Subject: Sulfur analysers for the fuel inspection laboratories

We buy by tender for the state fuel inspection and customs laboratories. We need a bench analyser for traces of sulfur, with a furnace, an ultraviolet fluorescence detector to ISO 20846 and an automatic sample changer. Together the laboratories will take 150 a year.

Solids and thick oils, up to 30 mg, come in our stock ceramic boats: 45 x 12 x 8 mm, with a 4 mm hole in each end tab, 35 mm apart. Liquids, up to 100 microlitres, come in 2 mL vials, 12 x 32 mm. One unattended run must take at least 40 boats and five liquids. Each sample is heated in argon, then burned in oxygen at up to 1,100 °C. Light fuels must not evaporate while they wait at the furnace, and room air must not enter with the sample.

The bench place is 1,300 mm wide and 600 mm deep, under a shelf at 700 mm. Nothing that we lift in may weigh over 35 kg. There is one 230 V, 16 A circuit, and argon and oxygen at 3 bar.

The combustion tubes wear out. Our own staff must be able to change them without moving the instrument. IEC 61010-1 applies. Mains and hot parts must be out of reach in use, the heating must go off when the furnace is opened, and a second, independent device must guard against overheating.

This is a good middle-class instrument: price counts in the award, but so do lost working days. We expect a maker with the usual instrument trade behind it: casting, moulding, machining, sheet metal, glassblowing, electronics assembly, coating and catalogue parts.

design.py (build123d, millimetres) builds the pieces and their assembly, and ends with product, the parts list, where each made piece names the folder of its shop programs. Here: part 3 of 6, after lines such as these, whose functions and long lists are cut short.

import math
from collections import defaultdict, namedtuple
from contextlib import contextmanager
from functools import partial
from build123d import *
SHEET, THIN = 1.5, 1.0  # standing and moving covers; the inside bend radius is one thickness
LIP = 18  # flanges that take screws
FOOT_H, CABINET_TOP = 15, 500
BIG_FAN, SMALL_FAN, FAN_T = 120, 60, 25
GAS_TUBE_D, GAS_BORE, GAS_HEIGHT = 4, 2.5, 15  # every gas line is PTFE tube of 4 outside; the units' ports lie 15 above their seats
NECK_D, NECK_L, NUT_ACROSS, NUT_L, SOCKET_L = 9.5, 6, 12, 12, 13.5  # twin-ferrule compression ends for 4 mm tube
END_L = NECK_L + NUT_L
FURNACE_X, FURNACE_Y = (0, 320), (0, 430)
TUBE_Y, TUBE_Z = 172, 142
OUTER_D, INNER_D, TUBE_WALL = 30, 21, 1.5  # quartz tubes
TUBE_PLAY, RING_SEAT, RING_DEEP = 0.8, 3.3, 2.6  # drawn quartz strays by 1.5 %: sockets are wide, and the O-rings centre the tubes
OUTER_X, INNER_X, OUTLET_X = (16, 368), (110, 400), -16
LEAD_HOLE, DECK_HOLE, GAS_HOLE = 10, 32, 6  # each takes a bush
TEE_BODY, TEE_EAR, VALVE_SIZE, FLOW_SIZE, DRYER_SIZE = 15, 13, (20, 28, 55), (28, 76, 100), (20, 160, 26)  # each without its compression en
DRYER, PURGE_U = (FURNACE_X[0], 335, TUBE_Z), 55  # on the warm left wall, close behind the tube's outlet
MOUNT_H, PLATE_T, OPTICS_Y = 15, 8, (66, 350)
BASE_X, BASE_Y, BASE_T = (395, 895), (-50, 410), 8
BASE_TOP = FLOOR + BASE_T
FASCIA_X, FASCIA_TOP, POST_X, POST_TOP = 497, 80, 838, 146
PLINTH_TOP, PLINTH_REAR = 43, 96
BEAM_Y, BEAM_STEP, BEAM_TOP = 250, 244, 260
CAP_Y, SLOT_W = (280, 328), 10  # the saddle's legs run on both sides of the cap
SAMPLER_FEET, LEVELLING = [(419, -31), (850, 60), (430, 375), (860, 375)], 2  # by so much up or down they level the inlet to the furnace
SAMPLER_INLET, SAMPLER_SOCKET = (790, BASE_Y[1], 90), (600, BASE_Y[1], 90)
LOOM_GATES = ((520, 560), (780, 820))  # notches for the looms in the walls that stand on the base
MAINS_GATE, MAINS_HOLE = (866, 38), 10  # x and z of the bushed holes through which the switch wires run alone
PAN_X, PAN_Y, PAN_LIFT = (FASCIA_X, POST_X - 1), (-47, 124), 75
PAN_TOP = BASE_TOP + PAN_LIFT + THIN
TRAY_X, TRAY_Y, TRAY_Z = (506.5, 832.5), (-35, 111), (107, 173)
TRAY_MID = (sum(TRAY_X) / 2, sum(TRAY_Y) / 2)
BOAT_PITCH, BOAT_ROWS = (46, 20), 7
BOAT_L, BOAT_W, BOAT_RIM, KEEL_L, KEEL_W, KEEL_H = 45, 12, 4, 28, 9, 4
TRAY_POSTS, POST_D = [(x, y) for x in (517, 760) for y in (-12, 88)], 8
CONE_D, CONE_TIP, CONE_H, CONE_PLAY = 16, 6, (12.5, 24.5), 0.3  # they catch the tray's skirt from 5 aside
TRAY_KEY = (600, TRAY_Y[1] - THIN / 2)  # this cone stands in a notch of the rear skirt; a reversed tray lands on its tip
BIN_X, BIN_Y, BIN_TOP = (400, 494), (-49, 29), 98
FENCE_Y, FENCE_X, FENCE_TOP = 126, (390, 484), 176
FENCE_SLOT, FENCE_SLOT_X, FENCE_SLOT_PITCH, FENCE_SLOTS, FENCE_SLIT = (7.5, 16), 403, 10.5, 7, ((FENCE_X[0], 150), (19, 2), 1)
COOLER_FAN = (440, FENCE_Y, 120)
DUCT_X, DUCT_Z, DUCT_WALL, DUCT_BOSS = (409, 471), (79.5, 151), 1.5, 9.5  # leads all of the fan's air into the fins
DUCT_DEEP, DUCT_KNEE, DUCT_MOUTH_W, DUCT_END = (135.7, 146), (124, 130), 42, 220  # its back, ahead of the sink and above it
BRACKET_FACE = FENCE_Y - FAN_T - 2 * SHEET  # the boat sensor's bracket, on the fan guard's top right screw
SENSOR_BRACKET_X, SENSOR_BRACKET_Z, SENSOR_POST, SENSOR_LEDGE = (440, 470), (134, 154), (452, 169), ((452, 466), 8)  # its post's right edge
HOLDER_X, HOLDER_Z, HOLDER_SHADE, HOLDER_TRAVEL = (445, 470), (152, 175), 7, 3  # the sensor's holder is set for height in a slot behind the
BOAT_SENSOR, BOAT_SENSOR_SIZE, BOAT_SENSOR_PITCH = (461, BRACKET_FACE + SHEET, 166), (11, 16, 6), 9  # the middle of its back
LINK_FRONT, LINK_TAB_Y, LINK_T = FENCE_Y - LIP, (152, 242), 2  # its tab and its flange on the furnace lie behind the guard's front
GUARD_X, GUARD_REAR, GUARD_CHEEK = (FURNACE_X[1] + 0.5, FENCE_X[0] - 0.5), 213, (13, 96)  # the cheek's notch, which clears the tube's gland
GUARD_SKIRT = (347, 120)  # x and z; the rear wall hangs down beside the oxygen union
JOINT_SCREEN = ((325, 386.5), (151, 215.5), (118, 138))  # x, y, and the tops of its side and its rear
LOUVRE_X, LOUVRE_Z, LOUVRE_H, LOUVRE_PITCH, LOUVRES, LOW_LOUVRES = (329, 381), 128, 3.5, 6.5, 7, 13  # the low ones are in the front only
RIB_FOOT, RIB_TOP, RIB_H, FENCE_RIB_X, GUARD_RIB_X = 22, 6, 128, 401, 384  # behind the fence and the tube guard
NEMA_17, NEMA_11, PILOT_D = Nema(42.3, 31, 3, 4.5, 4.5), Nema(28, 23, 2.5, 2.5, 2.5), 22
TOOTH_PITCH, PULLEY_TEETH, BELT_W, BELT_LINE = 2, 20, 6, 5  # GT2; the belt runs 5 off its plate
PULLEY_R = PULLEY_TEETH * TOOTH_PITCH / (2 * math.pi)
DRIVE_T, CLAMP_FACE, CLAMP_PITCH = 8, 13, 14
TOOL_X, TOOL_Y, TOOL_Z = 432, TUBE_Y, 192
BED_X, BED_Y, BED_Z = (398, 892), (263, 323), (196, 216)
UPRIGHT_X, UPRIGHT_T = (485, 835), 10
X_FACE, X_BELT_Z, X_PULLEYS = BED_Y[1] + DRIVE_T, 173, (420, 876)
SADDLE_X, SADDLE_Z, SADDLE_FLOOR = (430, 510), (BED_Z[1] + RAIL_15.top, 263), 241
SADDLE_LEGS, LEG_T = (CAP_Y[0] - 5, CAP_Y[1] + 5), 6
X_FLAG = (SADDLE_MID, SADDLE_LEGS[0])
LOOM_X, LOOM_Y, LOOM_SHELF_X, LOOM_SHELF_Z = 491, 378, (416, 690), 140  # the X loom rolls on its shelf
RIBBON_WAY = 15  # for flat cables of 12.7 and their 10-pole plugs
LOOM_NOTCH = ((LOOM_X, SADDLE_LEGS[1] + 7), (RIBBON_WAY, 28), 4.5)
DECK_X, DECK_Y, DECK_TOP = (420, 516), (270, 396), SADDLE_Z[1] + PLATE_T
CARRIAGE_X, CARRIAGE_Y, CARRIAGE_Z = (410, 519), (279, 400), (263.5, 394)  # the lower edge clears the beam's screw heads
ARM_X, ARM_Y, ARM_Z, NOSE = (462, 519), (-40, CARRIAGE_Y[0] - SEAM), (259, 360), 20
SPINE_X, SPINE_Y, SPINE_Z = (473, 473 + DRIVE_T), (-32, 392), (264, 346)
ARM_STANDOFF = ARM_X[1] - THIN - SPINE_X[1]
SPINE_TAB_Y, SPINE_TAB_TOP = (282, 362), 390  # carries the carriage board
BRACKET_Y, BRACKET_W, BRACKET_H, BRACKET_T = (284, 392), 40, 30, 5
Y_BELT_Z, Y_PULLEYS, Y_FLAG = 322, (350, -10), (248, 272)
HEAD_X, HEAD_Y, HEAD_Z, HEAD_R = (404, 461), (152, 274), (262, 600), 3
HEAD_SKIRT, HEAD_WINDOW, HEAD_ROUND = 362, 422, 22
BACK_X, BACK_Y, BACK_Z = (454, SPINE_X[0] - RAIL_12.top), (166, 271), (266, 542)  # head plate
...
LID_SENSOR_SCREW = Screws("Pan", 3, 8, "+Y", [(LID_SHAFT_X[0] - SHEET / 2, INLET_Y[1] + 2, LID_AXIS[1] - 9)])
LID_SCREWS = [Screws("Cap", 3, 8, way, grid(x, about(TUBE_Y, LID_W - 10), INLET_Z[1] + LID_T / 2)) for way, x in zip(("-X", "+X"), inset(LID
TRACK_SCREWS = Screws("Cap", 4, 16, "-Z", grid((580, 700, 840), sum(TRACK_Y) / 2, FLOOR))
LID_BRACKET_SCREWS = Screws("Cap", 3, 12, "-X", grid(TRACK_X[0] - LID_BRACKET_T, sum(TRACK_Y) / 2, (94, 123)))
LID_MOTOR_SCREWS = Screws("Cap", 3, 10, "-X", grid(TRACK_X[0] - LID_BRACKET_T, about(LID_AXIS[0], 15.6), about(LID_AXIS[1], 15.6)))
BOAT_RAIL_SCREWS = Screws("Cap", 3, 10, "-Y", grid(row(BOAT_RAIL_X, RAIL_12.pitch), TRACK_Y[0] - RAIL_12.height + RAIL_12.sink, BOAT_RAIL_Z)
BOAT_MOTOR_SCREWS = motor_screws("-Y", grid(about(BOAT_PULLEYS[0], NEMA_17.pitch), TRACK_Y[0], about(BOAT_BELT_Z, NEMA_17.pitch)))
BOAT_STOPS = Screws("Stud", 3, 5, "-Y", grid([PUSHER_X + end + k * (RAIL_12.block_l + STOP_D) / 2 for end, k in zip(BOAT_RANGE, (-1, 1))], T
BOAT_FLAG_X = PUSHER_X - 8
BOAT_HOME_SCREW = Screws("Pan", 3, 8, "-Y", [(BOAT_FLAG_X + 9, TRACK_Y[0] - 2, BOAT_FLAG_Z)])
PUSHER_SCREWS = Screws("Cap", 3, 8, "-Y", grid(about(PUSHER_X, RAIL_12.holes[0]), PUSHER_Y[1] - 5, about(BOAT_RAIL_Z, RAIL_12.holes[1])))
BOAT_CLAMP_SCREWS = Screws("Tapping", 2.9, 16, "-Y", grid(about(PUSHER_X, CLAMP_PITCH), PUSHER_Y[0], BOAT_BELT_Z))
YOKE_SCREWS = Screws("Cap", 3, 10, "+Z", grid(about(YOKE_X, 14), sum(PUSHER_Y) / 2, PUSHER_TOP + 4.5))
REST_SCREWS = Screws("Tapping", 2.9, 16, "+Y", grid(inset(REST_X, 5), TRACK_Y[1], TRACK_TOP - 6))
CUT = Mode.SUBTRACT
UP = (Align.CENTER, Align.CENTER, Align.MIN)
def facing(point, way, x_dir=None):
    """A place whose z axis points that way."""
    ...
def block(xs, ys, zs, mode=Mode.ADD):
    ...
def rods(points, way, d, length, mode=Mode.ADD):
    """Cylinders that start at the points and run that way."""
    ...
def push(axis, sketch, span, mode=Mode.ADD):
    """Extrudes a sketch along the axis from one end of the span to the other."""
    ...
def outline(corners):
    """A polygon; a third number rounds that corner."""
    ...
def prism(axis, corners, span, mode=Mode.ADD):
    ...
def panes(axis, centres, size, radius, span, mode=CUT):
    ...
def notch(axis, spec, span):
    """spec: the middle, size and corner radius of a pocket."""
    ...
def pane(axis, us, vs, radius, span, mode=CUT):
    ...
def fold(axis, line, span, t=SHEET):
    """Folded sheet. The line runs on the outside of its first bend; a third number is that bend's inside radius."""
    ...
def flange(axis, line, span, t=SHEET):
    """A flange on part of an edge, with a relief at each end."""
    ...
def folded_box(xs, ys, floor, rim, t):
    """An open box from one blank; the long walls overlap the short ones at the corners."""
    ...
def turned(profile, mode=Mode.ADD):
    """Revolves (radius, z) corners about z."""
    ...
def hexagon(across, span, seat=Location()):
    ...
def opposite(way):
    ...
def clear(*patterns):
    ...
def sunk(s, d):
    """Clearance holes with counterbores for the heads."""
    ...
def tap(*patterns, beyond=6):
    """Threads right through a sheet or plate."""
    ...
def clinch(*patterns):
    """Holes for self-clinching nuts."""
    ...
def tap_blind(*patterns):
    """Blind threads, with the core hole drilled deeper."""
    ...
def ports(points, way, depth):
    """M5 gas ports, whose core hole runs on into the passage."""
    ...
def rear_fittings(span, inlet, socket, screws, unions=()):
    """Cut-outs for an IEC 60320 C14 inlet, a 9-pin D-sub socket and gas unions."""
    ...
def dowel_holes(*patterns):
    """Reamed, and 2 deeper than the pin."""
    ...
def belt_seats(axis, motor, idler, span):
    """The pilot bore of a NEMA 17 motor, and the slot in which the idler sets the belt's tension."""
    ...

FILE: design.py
def make_beam_front():
    with BuildPart() as front:
        fold("X", [(BEAM_Y, BASE_TOP + 0.5), (BEAM_Y, BEAM_STEP), (CAP_Y[0] - SLOT_W, BEAM_STEP)], BASE_X)
        for xs in LOOM_GATES:
            pane("Y", xs, (BASE_TOP - 10, BASE_TOP + 62), 5, (BEAM_Y, BEAM_Y + SHEET))
        rods([(MAINS_GATE[0], BEAM_Y, MAINS_GATE[1])], "+Y", MAINS_HOLE, SHEET, CUT)
        clear(BEAM_FRONT_SCREWS)
    return front.part


def make_beam_cap():
    y0, y1 = CAP_Y
    with BuildPart() as cap:
        fold("X", [(y0, BEAM_STEP + 1), (y0, BEAM_TOP), (y1, BEAM_TOP), (y1, BEAM_STEP + 1)], BASE_X)
        clear(BEAM_CAP_SCREWS)
    return cap.part


def make_beam_rear():
    front, rear = CAP_Y[1] + SLOT_W, BASE_Y[1]
    with BuildPart() as cover:
        fold("X", [(front, BEAM_STEP + 2), (front, BEAM_TOP), (rear, BEAM_TOP), (rear, FOOT_H)], BASE_X)
        clear(*BEAM_REAR_SCREWS)
        rear_fittings((rear - SHEET, rear), SAMPLER_INLET, SAMPLER_SOCKET, SAMPLER_REAR_SCREWS)
        panes("Y", [(x, 90) for x in range(640, 741, 10)], (4, 50), 2, (rear - SHEET, rear))
    return cover.part


def make_loom_shelf():
    """Spot welded inside the rear cover."""
    rear = BASE_Y[1] - SHEET
    with BuildPart() as shelf:
        fold("X", [(rear, LOOM_SHELF_Z - LIP), (rear, LOOM_SHELF_Z), (LOOM_Y - 18, LOOM_SHELF_Z)], LOOM_SHELF_X)
        panes("Z", [(LOOM_SHELF_X[1] - dx, y) for dx in (15, 35) for y in about(LOOM_Y, 12)], (6, 3), 1.5, (LOOM_SHELF_Z - SHEET, LOOM_SHELF_Z))  # cable ties
    return shelf.part


def make_pan():
    (x0, x1), (y0, y1) = PAN_X, PAN_Y
    with BuildPart() as pan:
        fold("X", [(y0, FASCIA_TOP - 4), (y0, PAN_TOP), (y1, PAN_TOP), (y1, PAN_TOP - 10)], (x0 + 2 * THIN, x1), THIN)
        fold("Y", [(x0, PLINTH_TOP + 1), (x0, PAN_TOP), (x0 + 20, PAN_TOP)], inset(PAN_Y, 2 * THIN), THIN)
        clear(PAN_SCREWS, POST_STUDS, TRAY_GUIDE_SCREWS, CONE_SCREWS)
    return pan.part


def post_ends():
    """The M4 stud and the chamfered top, each from its end inward."""
    top, r = TRAY_Z[1] - THIN - PAN_TOP, POST_D / 2
    return [(1.5, -POST_STUDS.length), (2, 0.5 - POST_STUDS.length), (2, 0), (r, 0)], [(r - 1.5, top), (r, top - 1.5)]


def make_tray_post():
    """Screws the pan to its standoff, and carries the tray."""
    stud, tip = post_ends()
    with BuildPart() as post:
        turned([(0, stud[0][1]), *stud[:2], (2, -RELIEF), (1.5, -RELIEF), (1.5, 0), stud[-1], *tip[::-1], (0, tip[0][1])])
    return post.part


def cone_outside():
    return [(CONE_TIP / 2, CONE_H[1]), (CONE_D / 2, CONE_H[0]), (CONE_D / 2, 0)]


def make_tray_cone():
    """About its seat on the pan."""
    with BuildPart() as cone:
        turned([(0, CONE_H[1]), *cone_outside(), (0, 0)])
        tap_blind(CONE_SCREWS._replace(at=[(0, 0, -THIN)]))
    return cone.part


def make_tray_guide():
    with BuildPart() as guide:
        prism("Y", [(FASCIA_X + 0.5, PAN_TOP), (TRAY_X[0] - 0.3, PAN_TOP), (TRAY_X[0] - 0.3, 113), (TRAY_X[0] - 4, 117), (FASCIA_X + 0.5, 117)], (-41, -9))
        tap_blind(TRAY_GUIDE_SCREWS)
    return guide.part


def boat_seats():
    return [(TRAY_MID[0] + (i - BOAT_ROWS // 2) * BOAT_PITCH[0], TRAY_MID[1] + (j - BOAT_ROWS // 2) * BOAT_PITCH[1]) for j in range(BOAT_ROWS) for i in range(BOAT_ROWS)]


def make_tray():
    top = (TRAY_Z[1] - THIN, TRAY_Z[1])
    with BuildPart() as tray:
        folded_box(TRAY_X, TRAY_Y, TRAY_Z[1], TRAY_Z[0], THIN)
        panes("Z", boat_seats(), (KEEL_L + 0.6, KEEL_W + 0.6), 1, top)
        pane("Y", about(TRAY_KEY[0], CONE_D + 4), (PAN_TOP, PAN_TOP + CONE_H[1] + 3), 3, about(TRAY_KEY[1], THIN))
    return tray.part


def make_bin():
    with BuildPart() as box:
        folded_box(BIN_X, BIN_Y, PLINTH_TOP, BIN_TOP, THIN)
        clear(BOW_SCREWS)
    return box.part


def make_fence():
    """Carries the cooler's fan, and keeps fingers from the inlet."""
    span = (FENCE_Y, FENCE_Y + SHEET)
    with BuildPart() as fence:
        fold("X", [(FENCE_Y - LIP, BASE_TOP), (span[1], BASE_TOP), (span[1], FENCE_TOP)], FENCE_X)
        rods([COOLER_FAN], "+Y", SMALL_FAN - 4, SHEET, CUT)
        panes("Y", [(FENCE_SLOT_X + FENCE_SLOT_PITCH * k, FENCE_TOP - 12) for k in range(FENCE_SLOTS)], FENCE_SLOT, FENCE_SLOT[0] / 2, span)
        notch("Y", FENCE_SLIT, span)
        clinch(COOLER_FAN_SCREWS)
        clear(FENCE_SCREWS, DUCT_SCREWS)
    return fence.part


def duct_section(wall):
    """Corners (y, z) of the chamber behind the fan, so far inside its outside."""
    front, (near, far), (low, top) = FENCE_Y + SHEET, [y - wall for y in DUCT_DEEP], inset(DUCT_Z, wall)
    return [(front, low), (near, low), (near, DUCT_KNEE[0] + wall), (far, DUCT_KNEE[1] + wall), (far, top), (front, top)]


def make_fan_duct():
    """A chamber on the fence, open only toward the fins, and a floor that keeps the air between them."""
    mouth, floor = about(LOAD_X, DUCT_MOUTH_W), DUCT_Z[0] + DUCT_WALL
    with BuildPart() as duct:
        prism("X", duct_section(0), DUCT_X)
        prism("X", duct_section(DUCT_WALL), inset(DUCT_X, DUCT_WALL), CUT)
        block(mouth, (DUCT_DEEP[0] - DUCT_WALL, DUCT_DEEP[0]), (floor, SINK_Z[0]), CUT)
        block(mouth, (DUCT_DEEP[0], DUCT_END), (DUCT_Z[0], floor))
        block(mouth, (FENCE_Y + SHEET, DUCT_DEEP[0] + 4), (DUCT_Z[0] - DUCT_BOSS, DUCT_Z[0]))
        rods(DUCT_SCREWS.at, "+Y", 2.3, DUCT_SCREWS.length + 2, CUT)
    return duct.part


def make_rib():
    """About the foot of the wall that it stiffens."""
    with BuildPart() as rib:
        prism("X", [(0, 0), (RIB_FOOT, 0), (RIB_FOOT, 8), (RIB_TOP, RIB_H, 2), (0, RIB_H)], (0, SHEET))
    return rib.part


def make_sensor_bracket():
    """A post with a return on its left, and a ledge on which the sensor's lead lies."""
    (left, right), (low, shoulder), (post, top), (ledge, reach) = SENSOR_BRACKET_X, SENSOR_BRACKET_Z, SENSOR_POST, SENSOR_LEDGE
    face, back = BRACKET_FACE, BRACKET_FACE + SHEET
    with BuildPart() as bracket:
        prism("Y", [(left, low, 1), (right, low, 1), (right, shoulder, 1), (post, shoulder, 1), (post, top, 1), (left, top)], (face, back))
        block((left, left + 2.6 * SHEET), (face, back), (HOLDER_Z[0] - SHEET, top), CUT)
        fold("Z", [(left + 6, face), (left, face), (left, face + 12)], (HOLDER_Z[0], top))
        flange("X", [(back, low + 8), (back, low), (face - reach, low)], ledge)
        panes("Y", [HOLDER_SCREW.at[0][::2]], (CLEARANCE[3], CLEARANCE[3] + HOLDER_TRAVEL), CLEARANCE[3] / 2, (face, back))
        clear(Screws("Pan", 3, 6, "-Y", [BOAT_SENSOR_SEAT]))
        tap(LEAD_CLIP_SCREW)
    return bracket.part


def make_sensor_holder():
    """Carries the boat sensor; its flange shades the eye from the bright tray."""
    (left, right), (low, top), face, shoulder = HOLDER_X, HOLDER_Z, BOAT_SENSOR[1], SENSOR_BRACKET_Z[1] + HOLDER_TRAVEL / 2 + 0.5
    with BuildPart() as holder:
        fold("Z", [(SENSOR_POST[0] + 2, face + SHEET), (right, face + SHEET), (right, face - HOLDER_SHADE)], (shoulder, top))
        prism("Y", [(left, low + 1, 1), (SENSOR_POST[0] + 4, low + 1, 1), (SENSOR_POST[0] + 4, SENSOR_POST[1] - 3), (left, SENSOR_POST[1] - 3, 1)], (face, face + SHEET))
        tap(HOLDER_SCREW, BOAT_SENSOR_SCREWS)
    return holder.part


def make_link_plate():
    """Keeps the changer's inlet in line with the furnace; its slots let the changer be levelled."""
    wall = (FURNACE_X[1], FURNACE_X[1] + LINK_T)
    with BuildPart() as link:
        fold("Y", [(wall[0], 48), (wall[0], BASE_TOP), (412, BASE_TOP)], LINK_TAB_Y, LINK_T)
        pane("Z", (wall[1] + 2 * LINK_T - 1, GUARD_X[1]), (LINK_FRONT, LINK_TAB_Y[0] + 5), 2, (BASE_TOP, BASE_TOP + LINK_T), Mode.ADD)
        panes("X", [p[1:] for p in LINK_WALL_SCREWS.at], (CLEARANCE[3], CLEARANCE[3] + 2 * LEVELLING), CLEARANCE[3] / 2, wall)
        clear(LINK_BASE_SCREWS)
        clinch(GUARD_SCREWS)
    return link.part


def make_joint_screen():
    """Stands on the link plate, behind the tubes' joint and beside it, where the tube guard has to stay open to lift off."""
    (left, right), (front, rear), (side_top, rear_top) = JOINT_SCREEN
    with BuildPart() as screen:
        fold("Z", [(left, rear), (right, rear), (right, front)], (BASE_TOP + LINK_T, side_top))
        block((left, right - 2.6 * SHEET), (rear - SHEET, rear), (side_top, rear_top))
        panes("Y", [((left + right) / 2, LOUVRE_Z - LOUVRE_PITCH * k) for k in range(4, 14)], (44, LOUVRE_H), LOUVRE_H / 2, (rear - SHEET, rear))
    return screen.part


def make_tube_guard():
    """A hood over the hot joint of the tubes, against the furnace's wall: louvred in front and behind, with a cheek toward the inlet; its front stands on the link plate."""
    front, rear, foot, right = (FENCE_Y, FENCE_Y + SHEET), (GUARD_REAR - SHEET, GUARD_REAR), BASE_TOP + LINK_T + SHEET, GUARD_X[1]
    levels = [LOUVRE_Z + LOUVRE_PITCH * k for k in range(LOUVRES)]
    with BuildPart() as guard:
        fold("X", [(GUARD_REAR, GUARD_SKIRT[1]), (GUARD_REAR, FENCE_TOP), (FENCE_Y, FENCE_TOP), (FENCE_Y, foot), (LINK_FRONT, foot)], GUARD_X)
        flange("Y", [(right - 10, FENCE_TOP), (right, FENCE_TOP), (right, FENCE_TOP - GUARD_CHEEK[1])], inset((FENCE_Y, GUARD_REAR), 7))
        pane("X", about(TUBE_Y, GLAND_W), (FENCE_TOP - GUARD_CHEEK[1] - 10, FENCE_TOP - GUARD_CHEEK[0]), 4, (right - SHEET, right))
        panes("Y", [(sum(LOUVRE_X) / 2, LOUVRE_Z - LOUVRE_PITCH * (k + 1)) for k in range(LOW_LOUVRES)], (LOUVRE_X[1] - LOUVRE_X[0], LOUVRE_H), LOUVRE_H / 2, front)
        pane("Y", (FURNACE_X[1] - 5, GUARD_SKIRT[0]), (GUARD_SKIRT[1] - 5, TUBE_Z + 6), 4, rear)
        for xs, span in ((LOUVRE_X, front), ((GUARD_SKIRT[0] + 6, LOUVRE_X[1]), rear)):
            panes("Y", [(sum(xs) / 2, z) for z in levels], (xs[1] - xs[0], LOUVRE_H), LOUVRE_H / 2, span)
        clear(GUARD_SCREWS)
    return guard.part


# ================================================================ changer: X axis
def make_upright():
    """About its own middle plane."""
    front, rear = BED_Y[0], BED_Y[1] - 1
    with BuildPart() as upright:
        prism("X", [(front, BASE_TOP), (rear + 18, BASE_TOP), (rear + 18, 60), (rear, 140), (rear, BED_Z[0]), (front, BED_Z[0])], about(0, UPRIGHT_T))
        pane("X", (front + 16, rear - 16), (60, 160), 8, about(0, UPRIGHT_T))
        for s in (UPRIGHT_SCREWS, BED_SCREWS):
            tap_blind(s._replace(at=[(0, y, z) for x, y, z in s.at if x == UPRIGHT_X[0]]))
    return upright.part


def make_rail_bed():
    with BuildPart() as bed:
        block(BED_X, BED_Y, BED_Z)
        sunk(BED_SCREWS, 8)
        tap_blind(X_RAIL_SCREWS, X_PLATE_SCREWS, X_SENSOR_SCREW)
    return bed.part


def make_x_drive_plate():
    span = (BED_Y[1], X_FACE)
    with BuildPart() as plate:
        pane("Y", BED_X, (X_BELT_Z - 24, BED_Z[1] - 2), 4, span, Mode.ADD)
        belt_seats("Y", *[(x, X_BELT_Z) for x in X_PULLEYS], span)
        clear(X_PLATE_SCREWS, X_MOTOR_SCREWS)
    return plate.part


def make_saddle():
    (z0, z1), rear = SADDLE_Z, X_FACE + CLAMP_FACE
    (a, b), (c, d) = [about(y, LEG_T) for y in SADDLE_LEGS]
    with BuildPart() as saddle:
        prism("X", [(a, z0), (rear, z0), (rear, SADDLE_FLOOR), (d, SADDLE_FLOOR), (d, z1), (c, z1), (c, SADDLE_FLOOR), (b, SADDLE_FLOOR), (b, z1), (a, z1)], SADDLE_X)
        notch("Z", LOOM_NOTCH, SADDLE_Z)
        clear(SADDLE_SCREWS)
        tap_blind(DECK_SADDLE_SCREWS, HANGER_SCREWS)
        rods([(*X_FLAG, z0)], "+Z", 3, 9, CUT)
    return saddle.part


def make_hanger():
    y = X_FACE + CLAMP_FACE
    with BuildPart() as hanger:
        pane("Y", about(HANGER_X, HANGER_W), (X_BELT_Z - 8, SADDLE_FLOOR + 1), 3, (y, y + HANGER_T), Mode.ADD)
        clear(HANGER_SCREWS, X_CLAMP_SCREWS)
    return hanger.part


def make_belt_clamp():
    """About the line between the pulleys, on the face that seats on its carrier; the belt is pushed sideways into the toothed slit."""
    root, crest = PULLEY_R - 1, PULLEY_R - 0.4
    teeth = [(TOOTH_PITCH * (k + 0.5) + u, v) for k in range(-5, 5) for u, v in ((-0.5, root), (-0.35, crest), (0.35, crest), (0.5, root))]
    with BuildPart() as clamp:
        pane("Z", about(0, 24), (-4, 10.5), 1.5, (1 - CLAMP_FACE, 0), Mode.ADD)
        prism("Z", [(-13, root), *teeth, (13, root), (13, PULLEY_R + 0.4), (-13, PULLEY_R + 0.4)], (-CLAMP_FACE, BELT_LINE + BELT_W / 2 + 0.3 - CLAMP_FACE), CUT)
        rods(grid(about(0, CLAMP_PITCH), 0, 0), "-Z", 2.3, CLAMP_FACE, CUT)
    return clamp.part


# ================================================================ changer: carriage and arm
def make_deck():
    with BuildPart() as deck:
        pane("Z", DECK_X, DECK_Y, 3, (SADDLE_Z[1], DECK_TOP), Mode.ADD)
        sunk(DECK_SADDLE_SCREWS, 6.5)
        tap(BRACKET_FOOT_SCREWS)
        panes("Z", [(LOOM_X, SADDLE_LEGS[1])], (RIBBON_WAY, 20), 3, (SADDLE_Z[1], DECK_TOP))
    return deck.part


def make_arm_bracket():
    x, z = SPINE_X[0], DECK_TOP
    with BuildPart() as bracket:
        prism("Y", [(x, z), (x, z + BRACKET_H), (x - BRACKET_T, z + BRACKET_H), (x - BRACKET_T, z + BRACKET_T), (x - BRACKET_W, z + BRACKET_T), (x - BRACKET_W, z)], BRACKET_Y)
        clear(BRACKET_FOOT_SCREWS, BRACKET_WALL_SCREWS)
    return bracket.part


def make_spine():
    (y0, y1), (z0, z1), step = SPINE_Y, SPINE_Z, DECK_Y[0] - 1
    tab = [(SPINE_TAB_Y[1], z1, 3), (SPINE_TAB_Y[1], SPINE_TAB_TOP, 3), (SPINE_TAB_Y[0], SPINE_TAB_TOP, 3), (SPINE_TAB_Y[0], z1, 3)]
    with BuildPart() as spine:
        prism("X", [(y0, z0, 3), (step, z0), (step, DECK_TOP), (y1, DECK_TOP), (y1, z1, 3), *tab, (y0 + 8, z1), (y0, z1 - 8)], SPINE_X)
        belt_seats("X", *[(y, Y_BELT_Z) for y in Y_PULLEYS], SPINE_X)
        clear(Y_MOTOR_SCREWS)
        rods([(SPINE_X[0], *SPINE_LOOM)], "+X", 6, DRIVE_T, CUT)
        tap(BRACKET_WALL_SCREWS, Y_RAIL_SCREWS, Y_STOPS, Y_SENSOR_SCREW, loom_screws(CARRIAGE_BOARD), *[studs(s, ARM_STANDOFF + THIN) for s in (ARM_SCREWS, CARRIAGE_SCREWS)])
    return spine.part


def make_arm_cover():
    (left, right), (front, rear), (low, top) = ARM_X, ARM_Y, ARM_Z
    with BuildPart() as cover:
        fold("Y", [(left, top), (right, top), (right, low)], (front + NOSE, rear), THIN)
        prism("X", [(front, low), (front + NOSE + 5, low), (front + NOSE + 5, top - 3), (front + NOSE - 3, top - 3), (front, top - NOSE, 6)], (right - THIN, right))
        clear(ARM_SCREWS)
    return cover.part


def make_arm_nose():
    front, (low, top) = ARM_Y[0], ARM_Z
    with BuildPart() as nose:
        fold("X", [(front, low), (front, top - NOSE, 5), (front + NOSE - 0.7, top - 0.7)], (ARM_X[0], ARM_X[1] - THIN), THIN)
    return nose.part


def make_carriage_cover():
    (left, right), (low, top) = CARRIAGE_X, CARRIAGE_Z
    with BuildPart() as cover:
        fold("Y", [(left, top), (right, top), (right, low)], CARRIAGE_Y, THIN)
        clear(CARRIAGE_SCREWS)
    return cover.part


def make_carriage_wrap():
    (left, right), (front, rear), (low, top) = CARRIAGE_X, CARRIAGE_Y, CARRIAGE_Z
    with BuildPart() as wrap:
        fold("Z", [(right - THIN, front), (left, front), (left, rear), (right - THIN, rear)], (low, top - THIN), THIN)
        prism("Y", [(right - 2, top - THIN), (right - THIN, top - THIN), (right - THIN, top - 2)], CARRIAGE_Y, CUT)  # inside the cover's bend
        prism("Y", [(DECK_X[0] - 1, low), (right, low), (right, ARM_Z[1] - THIN), (ARM_X[0], ARM_Z[1] - THIN), (ARM_X[0], DECK_TOP + 1), (DECK_X[0] - 1, DECK_TOP + 1)], (front, front + THIN), CUT)
    return wrap.part


# ================================================================ changer: head
def make_head_plate():
    """Its top edge carries the Z motor, and is milled square in the set-up that drills the rail's holes."""
    with BuildPart() as plate:
        (y0, y1), (z0, z1) = BACK_Y, BACK_Z
        prism("X", [(y0, z0, 2), (y1 - 10, z0), (y1, z0 + 10), (y1, z1), (y0, z1)], BACK_X)
        for zs in ((280, 350), (395, 525)):
            pane("X", (BACK_Y[0] + 12, 205), zs, 6, BACK_X)
        pane("X", (HEAD_LOOM[0] - 4, y1 + 10), about(HEAD_LOOM[1], RIBBON_WAY), 3, BACK_X)
        rods([(BACK_X[0], *Y_FLAG)], "+X", 3, 6, CUT)
        sunk(Y_BLOCK_SCREWS, 6.5)
        clear(Y_CLAMP_SCREWS)
        tap(HEAD_SCREWS, Z_RAIL_SCREWS, Z_STOPS, Z_SENSOR_SCREW)
        tap_blind(MOTOR_PLATE_SCREWS)
    return plate.part


def make_z_motor_plate():
    span = (BACK_Z[1], BACK_Z[1] + MOTOR_PLATE_T)
    with BuildPart() as plate:
        pane("Z", (HEAD_X[0] + 2, BACK_X[1] - 0.2), MOTOR_PLATE_Y, 2, span, Mode.ADD)
        rods([(*SENSOR_WAY, span[0])], "+Z", GAS_HOLE, MOTOR_PLATE_T, CUT)
        rods([(*Z_SCREW, span[0])], "+Z", PILOT_D + 0.3, MOTOR_PLATE_T, CUT)
        clear(MOTOR_PLATE_SCREWS, Z_MOTOR_SCREWS)
        tap(loom_screws(HEAD_BOARD))
    return plate.part


def make_head_cover():
    """Right wall and front, with a short return on the left."""
    (left, right), (front, rear), top = HEAD_X, HEAD_Y, HEAD_Z[1] - THIN
    with BuildPart() as cover:
        fold("Z", [(right, rear - THIN), (right, front, HEAD_R), (left, front, HEAD_R), (left, front + 14)], (HEAD_SKIRT, top), THIN)
        block((left, right - THIN), (front, front + 14), (HEAD_SKIRT, HEAD_WINDOW), CUT)
        block((right - THIN, right), (front, front + HEAD_R + THIN), (HEAD_SKIRT, HEAD_WINDOW), CUT)
        prism("X", [(rear - THIN, top - HEAD_ROUND - 5), (rear - THIN, top, HEAD_ROUND), (rear - HEAD_ROUND - 6, top), (rear - HEAD_ROUND - 6, top + 5), (rear + 5, top + 5), (rear + 5, top - HEAD_ROUND - 5)], (right - THIN, right), CUT)
        clear(HEAD_SCREWS)
    return cover.part


def make_head_side():
    (front, rear), (low, top), lap = HEAD_Y, (HEAD_Z[0], HEAD_Z[1] - THIN), HEAD_Y[0] + 14
    with BuildPart() as side:
        prism("X", [(front + 2, low, 2), (rear - THIN, low, 2), (rear - THIN, top, HEAD_ROUND), (lap, top), (lap, HEAD_WINDOW), (front + 2, HEAD_WINDOW)], (HEAD_X[0], HEAD_X[0] + THIN))
    return side.part

def make_head_roof():
    (front, rear), top = HEAD_Y, HEAD_Z[1]
    with BuildPart() as roof:
        fold("X", [(front + 20, top), (rear, top, HEAD_ROUND), (rear, HEAD_SKIRT)], HEAD_X, THIN)
        pane("Z", HEAD_X, (front, front + 40), HEAD_R + THIN, (top - THIN, top), Mode.ADD)
    return roof.part


def make_slide_plate():
    with BuildPart() as plate:
        pane("X", SLIDE_Y, (LEDGE_Z[0], PLUNGER_MOTOR_Z), 2, SLIDE_X, Mode.ADD)
        pane("X", (190, 215), (375, 440), 5, SLIDE_X)
        sunk(Z_BLOCK_SCREWS, 6)
        clear(*LEDGE_SCREWS, TOP_LEDGE_SCREWS)
        dowel_holes(*LEDGE_DOWELS)
        tap(loom_screws(SLIDE_BOARD))
        rods([(SLIDE_X[0], *Z_FLAG)], "+X", 3, 4, CUT)
    return plate.part


def make_ledge():
    """Two carry the syringe's barrel and the ball bushes of the gripper's rods; drawn as the upper one lies."""
    with BuildPart() as ledge:
        block(LEDGE_X, LEDGE_Y, (LEDGE_Z[1], SYRINGE_Z))
        rods([(TOOL_X, TOOL_Y, SYRINGE_Z)], "-Z", BARREL_D + 0.2, LEDGE_T, CUT)
        notch("Z", BARREL_SLOT, (BARREL_RING, SYRINGE_Z))
        notch("Z", NEEDLE_SLOT, (LEDGE_Z[1], BARREL_RING))
        for d, depth in ((BUSH_D + 0.1, BUSH_SEAT), (ROD_D + 0.5, LEDGE_T)):
            rods([(x, y, SYRINGE_Z) for x, y in GUIDE_RODS], "-Z", d, depth, CUT)
        dowel_holes(LEDGE_DOWELS[1])
        rods([(x, y, SYRINGE_Z) for x, y in PLUNGER_RODS], "-Z", ROD_D + 0.1, ROD_SEAT, CUT)
        tap(PLUNGER_SENSOR_SCREW, FLANGE_THUMB_SCREW)
        tap_blind(LEDGE_SCREWS[1], CHEEK_SCREWS[1])
    return ledge.part


def make_top_ledge():
    top = PLUNGER_MOTOR_Z
    with BuildPart() as ledge:
        block(LEDGE_X, (180, SLIDE_Y[1]), (TOP_LEDGE_Z, top))
        rods([(*PLUNGER_SCREW, top)], "-Z", PILOT_D + 0.2, 2, CUT)
        rods([(*PLUNGER_SCREW, top)], "-Z", 7, LEDGE_T, CUT)
        rods([(x, y, TOP_LEDGE_Z) for x, y in PLUNGER_RODS], "+Z", ROD_D + 0.1, ROD_SEAT, CUT)
        rods([(*Z_SCREW, top)], "-Z", 10.3, LEDGE_T, CUT)
        sunk(PLUNGER_MOTOR_SCREWS, 5)
        tap(Z_NUT_SCREWS)
        tap_blind(TOP_LEDGE_SCREWS, CHEEK_SCREWS[2])
        dowel_holes(LEDGE_DOWELS[2])
    return ledge.part


def make_cheek():
    """Ties the three ledges together on the left."""
    with BuildPart() as cheek:
        pane("X", (HEAD_Y[0] + 6, 226), (LEDGE_Z[0], PLUNGER_MOTOR_Z), 2, (LEDGE_X[0] - THIN, LEDGE_X[0]), Mode.ADD)
        pane("X", (180, 200), (372, 440), 4, (LEDGE_X[0] - THIN, LEDGE_X[0]))
        notch("X", CHEEK_NOTCH, (LEDGE_X[0] - THIN, LEDGE_X[0]))
        clear(*CHEEK_SCREWS)
    return cheek.part


def make_slider():
    low, top = SLIDER_Z
    with BuildPart() as slider:
        block(SLIDER_X, SLIDER_Y, SLIDER_Z)
        panes("Z", [PLUNGER_SCREW], (9, 20), 3, (top - NUT_POCKET, top))
        rods([(*PLUNGER_SCREW, low)], "+Z", 8.2, top - low, CUT)
        rods([(x, y, low) for x, y in PLUNGER_RODS], "+Z", ROD_D + 0.1, top - low, CUT)
        notch("Y", BUTTON_SLOT, (SLIDER_Y[0], BUTTON_END))  # the plunger's button slides in from the front
        notch("Z", STEM_SLOT, (low, BUTTON_SEAT))
        rods([(TOOL_X, TOOL_Y, top)], "-Z", 3, top - BUTTON_SEAT - 4, CUT)
        rods([(*PLUNGER_FLAG, low)], "+Z", 3, top - low, CUT)
        tap(PLUNGER_NUT_SCREWS)
        tap_blind(*KEEPER_SCREWS)
    return slider.part


def make_keeper():
    with BuildPart() as keeper:
        pane("Y", (SLIDER_X[0], SLIDER_X[1] + 1), (SLIDER_Z[0] - 1, SLIDER_Z[1] - 1), 1, (SLIDER_Y[0] - SHEET, SLIDER_Y[0]), Mode.ADD)
        clear(*KEEPER_SCREWS)
    return keeper.part


def make_gripper_body():
    with BuildPart() as body:
        block(GRIPPER_X, GRIPPER_Y, GRIPPER_Z)
        block(GRIPPER_X, SOLENOID_PAD_Y, SOLENOID_PAD_Z)
        panes("Z", [(TOOL_X, TOOL_Y)], (FINGER_W + 0.2, 24.5), 2.1, GRIPPER_Z)
        rods(grid(GRIPPER_X[0], about(TOOL_Y, 2 * PIVOT_V), PIVOT_Z), "+X", PIVOT_D, GRIPPER_X[1] - GRIPPER_X[0], CUT)
        clear(SOLENOID_SCREWS, NEEDLE_FOOT_SCREWS)
        tap(GUIDE_ROD_ENDS, GUIDE_STOP_STUD, beyond=10)
    return body.part


def make_needle_foot():
    """Hangs under the gripper's body, and reaches down between the fingers."""
    (x0, x1), left, seat, step = about(TOOL_X, SOLE[0]), GRIPPER_X[0], GRIPPER_Z[0], TOOL_X - FINGER_W / 2 - 0.5
    top, under, eye = seat - 3, seat - 7, SOLE_Z + NEEDLE_EYE_L
    with BuildPart() as foot:
        prism("Y", [(left, seat), (step, seat), (step, top, 1.6), (x1, top), (x1, SOLE_Z), (x0, SOLE_Z), (x0, under, 1.6), (left, under)], about(TOOL_Y, SOLE[1]))
        rods([(TOOL_X, TOOL_Y, top)], "-Z", NEEDLE_BORE, top - eye, CUT)
        with Locations(facing((TOOL_X, TOOL_Y, eye), "-Z")):
            Cone(NEEDLE_BORE / 2, 0, 0.3 * NEEDLE_BORE, align=UP, mode=CUT)  # the drill's point leads the needle into its eye
        rods([(TOOL_X, TOOL_Y, SOLE_Z)], "+Z", NEEDLE_EYE, NEEDLE_EYE_L, CUT)
        tap(NEEDLE_FOOT_SCREWS)
    return foot.part


def finger_corners(side, tooth=True):
    """The front (-1) or rear (1) finger from the side, about the tool's line. The rear one's tooth bears on the front one's, so both open alike; without "tooth", its corner is left filled."""
    inner, outer = FINGER_GAP / 2, FINGER_GAP / 2 + FINGER_T
    if side > 0:
        heel = [(HEEL, PIVOT_Z - 3.5), (HEEL, PIVOT_Z, TOOTH_R)] * tooth + [(0, PIVOT_Z), (0, PIVOT_Z + 2.5)]
    else:
        heel = [(-1.2, PIVOT_Z - 2.5), (-1.2, PIVOT_Z)] + [(HEEL, PIVOT_Z, TOOTH_R), (HEEL, PIVOT_Z + 3.5)] * tooth
    corners = [(inner, TOOL_Z + 0.8), (inner, PIVOT_Z - 6, FINGER_R), *heel, (inner, PIVOT_Z + 6, FINGER_R), (inner, FINGER_TOP), (outer, FINGER_TOP), (outer, PIVOT_Z + 5, FINGER_R), (outer + 1.5, PIVOT_Z + 2),
               (outer + 1.5, PIVOT_Z - 2), (outer, PIVOT_Z - 5, FINGER_R), (outer, JAW_STEP[1]), (inner + JAW_T, JAW_STEP[0], FINGER_R), (inner + JAW_T, TOOL_Z), (inner + 0.8, TOOL_Z)]
    return [(side * c[0], *c[1:]) for c in corners]


def finger(side):
    inner, outer = FINGER_GAP / 2, FINGER_GAP / 2 + FINGER_T
    with BuildPart() as part:
        prism("X", finger_corners(side), about(0, FINGER_W))
        rods([(-FINGER_W / 2, side * PIVOT_V, PIVOT_Z)], "+X", PIVOT_D + 0.05, FINGER_W, CUT)
        for spec in (FORK, FINGER_WINDOW):
            notch("Y", spec, about(0, 2 * outer))
        notch("Y", NEEDLE_WAY, about(0, 2 * NEEDLE_WAY_V))
        rods([(FINGER_SPRING_U, side * inner, FINGER_SPRING_Z)], "+Y" if side > 0 else "-Y", FINGER_SPRING.outer + 0.2, 1.5, CUT)
    return part.part


def coil(spring):
    r = spring.outer / 2
    with BuildPart() as tube:
        turned([(r - spring.wire, 0), (r, 0), (r, spring.fitted), (r - spring.wire, spring.fitted)])
    return tube.part


def make_guide_spring():
    return coil(GUIDE_SPRING)


def make_finger_spring():
    return coil(FINGER_SPRING)


def make_front_finger():
    return finger(-1)


def make_rear_finger():
    return finger(1)


# ================================================================ changer: inlet and boat drive
def lid_groove():
    """For the sponge cord."""
    with BuildSketch(mode=Mode.PRIVATE) as groove:
        with Locations((LOAD_X, TUBE_Y)):
            RectangleRounded(MOUTH[0] + 8, MOUTH[1] + 8, 10)
            RectangleRounded(MOUTH[0] + 2.8, MOUTH[1] + 2.8, 7.4, mode=CUT)
    return groove.sketch


def make_inlet_block():
    (left, right), top = INLET_X, INLET_Z[1]
    mouth, lug = [(LOAD_X, TUBE_Y)], inset(LID_X, 0.2)
    with BuildPart() as inlet:
        block(INLET_X, INLET_Y, INLET_Z)
        prism("Z", [(lug[0] - 6, TUBE_Y), (lug[0] - 6, INLET_Y[1]), (lug[0], INLET_Y[1], 5.2), (lug[0], LID_AXIS[0] + 8), (lug[1], LID_AXIS[0] + 8), (lug[1], INLET_Y[1], 5.2), (right, INLET_Y[1]), (right, TUBE_Y)], INLET_Z)
        for d, end in ((INNER_D + RING_SEAT, left + RING_DEEP), (INNER_D + TUBE_PLAY, INNER_X[1]), (INNER_D - 2 * TUBE_WALL, right)):
            rods([(left, TUBE_Y, TUBE_Z)], "+X", d, end - left, CUT)
        for d, depth in ((INNER_D + TUBE_PLAY, right - GUIDE_TUBE_X[0]), (INNER_D + RING_SEAT, RING_DEEP)):
            rods([(right, TUBE_Y, TUBE_Z)], "-X", d, depth, CUT)
        panes("Z", mouth, MOUTH, 6, (TUBE_Z - 5, top))
        push("Z", lid_groove(), (top - GROOVE_DEEP, top), CUT)
        for d, depth in ((PORT_D, PORT_DEEP - 1.5), (PORT_D - PORT_PITCH, PORT_DEEP), (CAP_BORE, 12)):
            rods([(PORT_X, TUBE_Y, top)], "-Z", d, depth, CUT)
        rods([(lug[0], *LID_AXIS)], "+X", LID_SHAFT, LID_L, CUT)
        ports(PURGE_PORTS, "-Y", PURGE_PORTS[0][1] - TUBE_Y)
        tap_blind(TUBE_GLAND_SCREWS, GUIDE_GLAND_SCREWS, COOLER_SCREWS, LID_SENSOR_SCREW, Screws("Stud", 3, 6, "-Y", [INLET_PROBE]))
    return inlet.part


def make_lid():
    with BuildPart() as lid:
        block(LID_X, about(TUBE_Y, LID_W), (INLET_Z[1], INLET_Z[1] + LID_T))
        tap_blind(*LID_SCREWS)
    return lid.part


def lid_shaft_section(play):
    with BuildSketch(mode=Mode.PRIVATE) as section:
        with Locations(LID_AXIS):
            Circle(LID_SHAFT / 2 + play)
        with Locations((LID_AXIS[0], LID_AXIS[1] + LID_SHAFT - SHAFT_FLAT + play)):
            Rectangle(2 * LID_SHAFT, LID_SHAFT, mode=CUT)
    return section.sketch


def make_lid_link():
    """As the left one lies."""
    (y, z), span, top = LID_AXIS, (LID_X[0] - LINK_W, LID_X[0]), INLET_Z[1]
    with BuildPart() as link:
        prism("X", [(TUBE_Y - LID_W / 2, top + 0.3, 2), (y - 8, top + 0.3, 3), (y - 8, z - 8, 7), (y + 8, z - 8, 7), (y + 8, top + LID_T + 1, 10), (TUBE_Y - LID_W / 2, top + LID_T + 1, 2)], span)
        push("X", lid_shaft_section(0.1), span, CUT)
        clear(LID_SCREWS[0])
    return link.part


def make_lid_shaft():
    (y, z), flat = LID_AXIS, LID_AXIS[1] + LID_SHAFT / 2 - SHAFT_FLAT
    with BuildPart() as shaft:
        rods([(LID_SHAFT_X[0], y, z)], "+X", LID_SHAFT - 0.04, LID_SHAFT_X[1] - LID_SHAFT_X[0])
        for xs in zip(LID_SHAFT_X, LID_X):
            block(xs, about(y, LID_SHAFT), (flat, flat + 2), CUT)
        tap_blind(VANE_SCREW)
    return shaft.part


def make_lid_vane():
    """Its narrow lobe lies in the switch when the lid is shut, and its wide one when the lid is open."""
    with BuildSketch(mode=Mode.PRIVATE) as shape:
        with Locations(LID_AXIS):
            Circle(4.5)
            for angle, width in VANE_LOBES:
                with PolarLocations(VANE_R / 2, 1, 180 + angle):
                    Rectangle(VANE_R, width)
    with BuildPart() as vane:
        push("X", shape.sketch, (LID_SHAFT_X[0] - SHEET, LID_SHAFT_X[0]))
        clear(VANE_SCREW)
    return vane.part


def make_lid_bracket():
    (y, z), span = LID_AXIS, (TRACK_X[0] - LID_BRACKET_T, TRACK_X[0])
    with BuildPart() as bracket:
        prism("X", [(y - 14, 87, 3), (y + 1, 87, 3), (y + 14, z - 14), (y + 14, z + 14, 3), (y - 14, z + 14, 3)], span)
        rods([(span[0], y, z)], "+X", 14.2, LID_BRACKET_T, CUT)
        clear(LID_BRACKET_SCREWS, LID_MOTOR_SCREWS)
    return bracket.part


def make_gland_plate():
    """Keeps a quartz tube's O-ring in its seat, at each end of the inlet block; drawn as the left one lies."""
    span = (INLET_X[0] - GLAND_PLATE_T, INLET_X[0])
    with BuildPart() as plate:
        panes("X", [(TUBE_Y, TUBE_Z)], (GLAND_W, GLAND_W), 4, span, Mode.ADD)
        rods([(span[0], TUBE_Y, TUBE_Z)], "+X", INNER_D + TUBE_PLAY, GLAND_PLATE_T, CUT)
        clear(TUBE_GLAND_SCREWS)
    return plate.part


def cap_outside():
    r, head = PORT_D / 2, KNURL_D / 2
    return [(r - 0.5, -CAP_REACH), (r - 0.5, PLUG_NOSE - 0.5 - CAP_REACH), (r, PLUG_NOSE - CAP_REACH), (r, 0), (head - 0.3, 0), (head, 0.3), (head, CAP_H - 0.5), (head - 0.5, CAP_H)]


def make_septum_cap():
    """An M8 x 0.75 plug, about its shoulder; its knurled head passes between the shut fingers."""
    corners, bore, funnel = cap_outside(), CAP_BORE / 2, CAP_FUNNEL / 2
    with BuildPart() as cap:
        turned([*corners[:3], (PORT_D / 2, -RELIEF), (PLUG_NECK / 2, -RELIEF), (PLUG_NECK / 2, 0), *corners[4:], (funnel, CAP_H), (bore, CAP_H - funnel + bore), (bore, -CAP_REACH)])
    return cap.part


def sink_section():
    """Corners (x, z) of the extruded heat sink: a base with nine fins."""
    (x0, x1), (z0, z1) = about(LOAD_X, SINK_W), SINK_Z
    fins = [c for k in range(-4, 5) for x in [LOAD_X + 5 * k] for c in ((x - 1, z0), (x - 0.8, z0 - FIN_H), (x + 0.8, z0 - FIN_H), (x + 1, z0))]
    return [(x0, z0), *fins, (x1, z0), (x1, z1), (x0, z1)]


def make_heat_sink():
    with BuildPart() as sink:
        prism("Y", sink_section(), SINK_Y)
        clear(SINK_SCREWS, COOLER_SCREWS)
    return sink.part


def make_inlet_gasket():
    """Fills the gap between the warm sink and the cold block, round the module; the slit passes its lead."""
    span, xs = (SINK_Z[1], INLET_Z[0]), about(LOAD_X, SINK_W)
    with BuildPart() as gasket:
        pane("Z", xs, (INLET_Y[0] - LAGGING_T, LAGGING_REAR), 2, span, Mode.ADD)
        panes("Z", [(LOAD_X, TUBE_Y)], LAGGING_WINDOW, 0.5, span)
        block((LOAD_X, xs[1]), about(TUBE_Y - 6, 4), span, CUT)
    return gasket.part


def make_inlet_pad():
    with BuildPart() as pad:
        pane("Y", (INLET_X[0], LAGGING_X), (INLET_Z[0], INLET_Z[1] - 1), 2, (INLET_Y[0] - LAGGING_T, INLET_Y[0]), Mode.ADD)
    return pad.part


def make_track():
    """Backbone of the boat drive."""
    x0, x1 = TRACK_X
    with BuildPart() as track:
        prism("Y", [(x0, 50), (566, 50), (566, BASE_TOP), (852, BASE_TOP), (852, 43), (x1, 43), (x1, TRACK_TOP, 3), (x0, TRACK_TOP)], TRACK_Y)
        pane("Y", LOOM_GATES[1], (BASE_TOP - 10, 52), 5, TRACK_Y)
        belt_seats("Y", *[(x, BOAT_BELT_Z) for x in BOAT_PULLEYS], TRACK_Y)
        clear(BOAT_MOTOR_SCREWS, REST_SCREWS)
        tap(BOAT_RAIL_SCREWS, BOAT_STOPS, BOAT_HOME_SCREW)
        tap_blind(TRACK_SCREWS, LID_BRACKET_SCREWS)
    return track.part


def make_pusher():
    (left, right), arm, low, top = about(PUSHER_X, 30), YOKE_X - YOKE_SIZE[0] / 2, BOAT_BELT_Z - 7, PUSHER_TOP
    with BuildPart() as pusher:
        prism("Y", [(left, low), (right, low), (right, top), (arm, top), (arm, top - 16), (left, top - 16, 4)], PUSHER_Y)
        sunk(PUSHER_SCREWS, 6.5)
        clear(BOAT_CLAMP_SCREWS)
        tap_blind(YOKE_SCREWS)
        rods([(BOAT_FLAG_X, PUSHER_Y[0], BOAT_FLAG_Z)], "+Y", 3, PLATE_T, CUT)
    return pusher.part


def magnet_seats():
    """The floor of each magnet's pocket, and the way out of it."""
    return [((YOKE_X, TUBE_Y + side * (YOKE_GAP / 2 + 1), TUBE_Z), way) for side, way in ((-1, "-Y"), (1, "+Y"))]


def make_magnet_yoke():
    """Straddles the guide tube, and is open at the top."""
    xs = about(YOKE_X, YOKE_SIZE[0])
    with BuildPart() as yoke:
        pane("X", about(TUBE_Y, YOKE_SIZE[1]), (PUSHER_TOP, TUBE_Z + 9), 1.5, xs, Mode.ADD)
        pane("X", about(TUBE_Y, YOKE_GAP), (TUBE_Z - 12, TUBE_Z + 20), 2, xs)
        for floor, way in magnet_seats():
            rods([floor], way, MAGNET_D + 0.3, MAGNET_T + 1, CUT)
        sunk(YOKE_SCREWS, 6.5)
    return yoke.part


def make_tube_rest():
    """Carries the guide tube's far end."""
    with BuildPart() as rest:
        prism("X", [(TUBE_Y - 14, TUBE_Z - 6), (TUBE_Y - 14, TUBE_Z - 14), (TUBE_Y + 10, TRACK_TOP - 12), (TRACK_Y[0], TRACK_TOP - 12), (TRACK_Y[0], TUBE_Z - 6)], REST_X)
        rods([(REST_X[0], TUBE_Y, TUBE_Z)], "+X", INNER_D + 0.1, REST_X[1] - REST_X[0], CUT)
        rods(REST_SCREWS.at, "-Y", 2.3, REST_SCREWS.length + 2, CUT)
    return rest.part


# ================================================================ bought parts, each about its seat
def screw(kind, d, length):
    """Socket cap (ISO 4762), button (ISO 7380), pan head (ISO 7045), tapping or knurled thumb screw."""
    across, high = {"Cap": {2: (3.8, 2), 2.5: (4.5, 2.5), 3: (5.5, 3), 4: (7, 4), 5: (8.5, 5)}.get(d), "Cover": (1.9 * d, 0.55 * d), "Pan": (5.6, 2.4), "Tapping": (5.6, 2.4), "Thumb": (9, 5)}[kind]
    r = across / 2
    crown = {"Cover": [(r, 0.15 * high), (0.75 * r, 0.7 * high), (0.42 * r, high)], "Cap": [(r, 0.9 * high), (0.9 * r, high)], "Thumb": [(r, high - 0.5), (r - 0.5, high)]}.get(kind, [(r, 0.45 * high), (0.57 * r, high)])
    with BuildPart() as part:
        turned([(0, -length), (0.38 * d, -length), (d / 2, 0.12 * d - length), (d / 2, 0), (r, 0), *crown, (0, high)])
        with BuildSketch(Plane.XY.offset(high)):
            if kind in ("Pan", "Tapping"):
                Rectangle(2.8, 0.7)
                Rectangle(0.7, 2.8)
            else:
                RegularPolygon(d * (0.4 if kind == "Cap" else 0.32), 6, major_radius=False)
        extrude(amount=-0.55 * high, mode=CUT)
    return part.part


def nut(d, across, high):
    with BuildPart() as part:
        hexagon(across, (0, high))
        Cylinder(d / 2, 3 * high, mode=CUT)
    return part.part


def standoff(d, length):
    with BuildPart() as part:
        hexagon(2 * d - 0.5 - 0.5 * (d > 3), (0, length))
        rods([(0, 0, 0)], "-Z", d, 6)
        rods([(0, 0, length)], "-Z", d, min(length - 1, 10), CUT)
    return part.part


def spindle(*profile):
    """A round part from its (radius, z) corners."""
    with BuildPart() as part:
        turned(list(profile))
    return part.part


def bush(hole, wall, head, length=SHEET):
    """Lines a hole in a sheet; its head lies on z = 0."""
    bore, rim = hole / 2 - wall, hole / 2 + wall
    return spindle((bore, -length), (hole / 2, -length), (hole / 2, 0), (rim, 0), (rim, head), (bore + 0.4, head), (bore, head - 0.4))


def sleeve(outside, inside, length):
    return spindle((inside / 2, 0), (outside / 2, 0), (outside / 2, length), (inside / 2, length))


def o_ring(bore, cord):
    with BuildPart() as ring:
        Torus((bore + cord) / 2, cord / 2)
    return ring.part


def make_lid_seal():
    with BuildSketch() as track:
        RectangleRounded(MOUTH[0] + 5.4, MOUTH[1] + 5.4, 8.7)
    path = track.wire()
    with BuildPart() as seal:
        with BuildSketch(Plane(path @ 0, z_dir=path % 0)):
            Circle(LID_CORD / 2)
        sweep(path=path)
    return seal.part


def rail_bar(rail, length, play):
    w, n, h = rail.width / 2 + play, rail.waist / 2 + play, rail.height
    half = [(w, 0), (w, h * 0.45 + play), (n, h * 0.58 + play), (n, h * 0.68 - play), (w, h * 0.8 - play), (w, h + play)]
    return outline(half + [(-y, z) for y, z in half[::-1]]), about(0, length)


def profile_rail(rail, length):
    with BuildPart() as part:
        push("X", *rail_bar(rail, length, 0))
        with Locations(*grid(row(about(0, length), rail.pitch), 0, rail.height)):
            CounterBoreHole(1.75, 3, rail.sink)
    return part.part


def block_holes(rail):
    return grid(about(0, rail.holes[0]), about(0, rail.holes[1]), rail.top)


def rail_block(rail):
    with BuildPart() as part:
        block(about(0, rail.steel_l), about(0, rail.block_w), (rail.gap, rail.top))
        block(about(0, rail.block_l), about(0, rail.block_w - 0.6), (rail.gap, rail.top - 0.5))
        push("X", *rail_bar(rail, rail.block_l, 0.03), CUT)
        rods(block_holes(rail), "-Z", 3, rail.deep, CUT)
    return part.part


def motor_holes(pitch):
    return grid(about(0, pitch), about(0, pitch), 0)


def stepper(nema, length, shaft):
    """The flange lies on z = 0, and the lead's socket on -y."""
    with BuildPart() as case:
        block(about(0, nema.side), about(0, nema.side), (-length, 0))
        chamfer(case.edges().filter_by(Axis.Z), nema.corner)
        rods([(0, 0, 0)], "+Z", PILOT_D, 1.9)
        block(about(0, 12), (-nema.side / 2 - 4, 0), (1 - length, 8 - length))
        rods([(0, 0, 2)], "-Z", shaft + 0.1, 22, CUT)
        rods(motor_holes(nema.pitch), "-Z", nema.thread, nema.deep, CUT)
    return case.part


def motor_shaft(d, length, flat=0):
    with BuildPart() as shaft:
        turned([(0, -19.9), (d / 2, -19.9), (d / 2, length - 0.3), (d / 2 - 0.3, length), (0, length)])
        if flat:
            block(about(0, d), (d / 2 - 0.5, d), (length - flat, length), CUT)
    return shaft.part


def make_lid_motor():
    with BuildPart() as case:
        turned([(3.05, 2), (7, 2), (7, 0), (14, 0), (14, 32 - LID_MOTOR_L), (0, 32 - LID_MOTOR_L), (0, -20), (3.05, -20)])
        block(about(0, NEMA_11.side), about(0, NEMA_11.side), (-LID_MOTOR_L, 32 - LID_MOTOR_L))
        rods(motor_holes(15.6), "-Z", 3, 6, CUT)
    return case.part


def lead_nut(screw_d, body, flange_size, flange_t, pitch, hole):
    """The flange's underside lies on z = 0."""
    with BuildPart() as part:
        panes("Z", [(0, 0)], flange_size, 3.5, (0, flange_t), Mode.ADD)
        rods([(0, 0, 0)], "-Z", body, 11)
        rods([(0, 0, flange_t)], "-Z", screw_d, 20, CUT)
        rods(grid(0, about(0, pitch), 0), "+Z", hole, flange_t, CUT)
    return part.part


def toothed_wheel(bore):
    """GT2 teeth between two flanges, at their distance from the drive's plate."""
    with BuildSketch(mode=Mode.PRIVATE) as teeth:
        Circle(PULLEY_R - 0.254)
        with PolarLocations(PULLEY_R - 0.3, PULLEY_TEETH, start_angle=180 / PULLEY_TEETH):
            Rectangle(1.5, 1.25, mode=CUT)
    push("Z", teeth.sketch, about(BELT_LINE, BELT_W + 1))
    rods([(0, 0, 0.5), (0, 0, BELT_LINE + 3.5)], "+Z", 16, 1)
    rods([(0, 0, 0)], "+Z", bore, 20, CUT)


def make_pulley():
    with BuildPart() as pulley:
        rods([(0, 0, 9.5)], "+Z", 16, 7)
        toothed_wheel(5)
        rods([(0, 0, 13)], "+Y", 3, 8, CUT)
    return pulley.part


def make_idler():
    with BuildPart() as idler:
        toothed_wheel(7.1)
    return idler.part


def timing_belt(centres):
    """Drawn in place round its two pulleys."""
    half_turn = math.pi * PULLEY_R

    def point(s, h):
        s, back = s % (centres + half_turn), s >= centres + half_turn
        turn = max(s - centres, 0) / PULLEY_R
        x, y = min(s, centres) + (PULLEY_R + h) * math.sin(turn), (PULLEY_R + h) * math.cos(turn)
        return (centres - x, -y) if back else (x, y)

    count = round(2 * (centres + half_turn) / TOOTH_PITCH)
    teeth = [point((k + 0.5) * TOOTH_PITCH + u, h) for k in range(count) for u, h in ((-0.6, -0.25), (0, -0.95), (0.6, -0.25))]
    back = (Pos(centres / 2, 0) * SlotCenterToCenter(centres, 2 * PULLEY_R + 0.75)).wire()
    with BuildPart() as belt:
        push("Z", Face(back, [Wire.make_polygon(teeth)]), about(BELT_LINE, BELT_W))
    return belt.part


def make_home_sensor():
    """The flag comes along x into the slot; the ear lies on +x."""
    with BuildPart() as sensor:
        block((-3, 13), about(0, 12), (0, 2))
        for ys in ((-6, -2.5), (2.5, 6)):
            block((-3, 3), ys, (2, 8.5))
        rods([(9, 0, 0)], "+Z", 3.2, 2, CUT)
    return sensor.part


def make_earth_tag():
    with BuildPart() as tag:
        rods([(0, 0, 0)], "+Z", 8, TAG_T)
        block((0, 9), about(0, 3), (0, TAG_T))
        rods([(7, 0, 2)], "+X", 3.8, 6)
        rods([(0, 0, 0)], "+Z", 4.3, TAG_T, CUT)
    return tag.part


def cased_unit(size, ears):
    """A unit in a case, with two ears 3 thick, and a terminal block on top."""
    length, width, height = size
    with BuildPart() as unit:
        block(about(0, length), about(0, width), (0, height - 4))
        chamfer(unit.edges().group_by(Axis.Z)[-1], 1.5)
        block(about(0, 0.6 * length), about(0, 0.3 * width), (height - 4, height))
        panes("Z", [(0, 0)], (2 * ears[0] + 10, 2 * ears[1] + 10), 2, (0, 3), Mode.ADD)
        rods([(k * ears[0], k * ears[1], 0) for k in (-1, 1)], "+Z", 3.6, 3, CUT)
    return unit.part


def compression_end(point, way):
    """Neck and nut, from the body's face outward, with the socket in which the tube bottoms."""
    rods([point], way, NECK_D, NECK_L)
    hexagon(NUT_ACROSS, (NECK_L, END_L), facing(point, way))
    rods([Vector(point) + Vector(WAYS[way]) * END_L], opposite(way), GAS_TUBE_D + 0.1, SOCKET_L, CUT)


def gas_run(length, height):
    """A passage along y through a body of this length, with a compression end on each side."""
    for y, way in zip(about(0, length), ("-Y", "+Y")):
        compression_end((0, y, height), way)
    rods([(0, -length / 2 - END_L, height)], "+Y", GAS_BORE, length + 2 * END_L, CUT)

def gas_unit(size, ears):
    """A valve, flow controller or dryer. Valves and flow controllers pass gas one way only, from +y to -y."""
    length, width, height = size
    with BuildPart() as unit:
        block(about(0, length), about(0, width), (0, height))
        chamfer(unit.edges().group_by(Axis.Z)[-1], 2)
        panes("Z", [(0, 0)], (2 * ears[0] + 10, 12), 2, (0, 3), Mode.ADD)
        gas_run(width, GAS_HEIGHT)
        rods(grid(about(0, 2 * ears[0]), 0, 0), "+Z", 3.6, 3, CUT)
    return unit.part


def make_dryer():
    """The sample runs through the membrane tube; the purge gas runs against it in the shell, from the end on +x to the vent on -x."""
    side = DRYER_SIZE[0] / 2
    with BuildPart() as dryer:
        add(gas_unit(DRYER_SIZE, EARS["dryer"]))
        for d, mode in ((12, CUT), (4, Mode.ADD), (GAS_BORE, CUT)):
            rods([(0, -PURGE_U - 5, GAS_HEIGHT)], "+Y", d, 2 * PURGE_U + 10, mode)
        compression_end((side, PURGE_U, GAS_HEIGHT), "+X")
        rods([(-side, -PURGE_U, GAS_HEIGHT)], "-X", 8, 10)
        for k, way in ((-1, "-X"), (1, "+X")):
            rods([(4 * k, PURGE_U * k, GAS_HEIGHT)], way, GAS_BORE, 16, CUT)
    return dryer.part
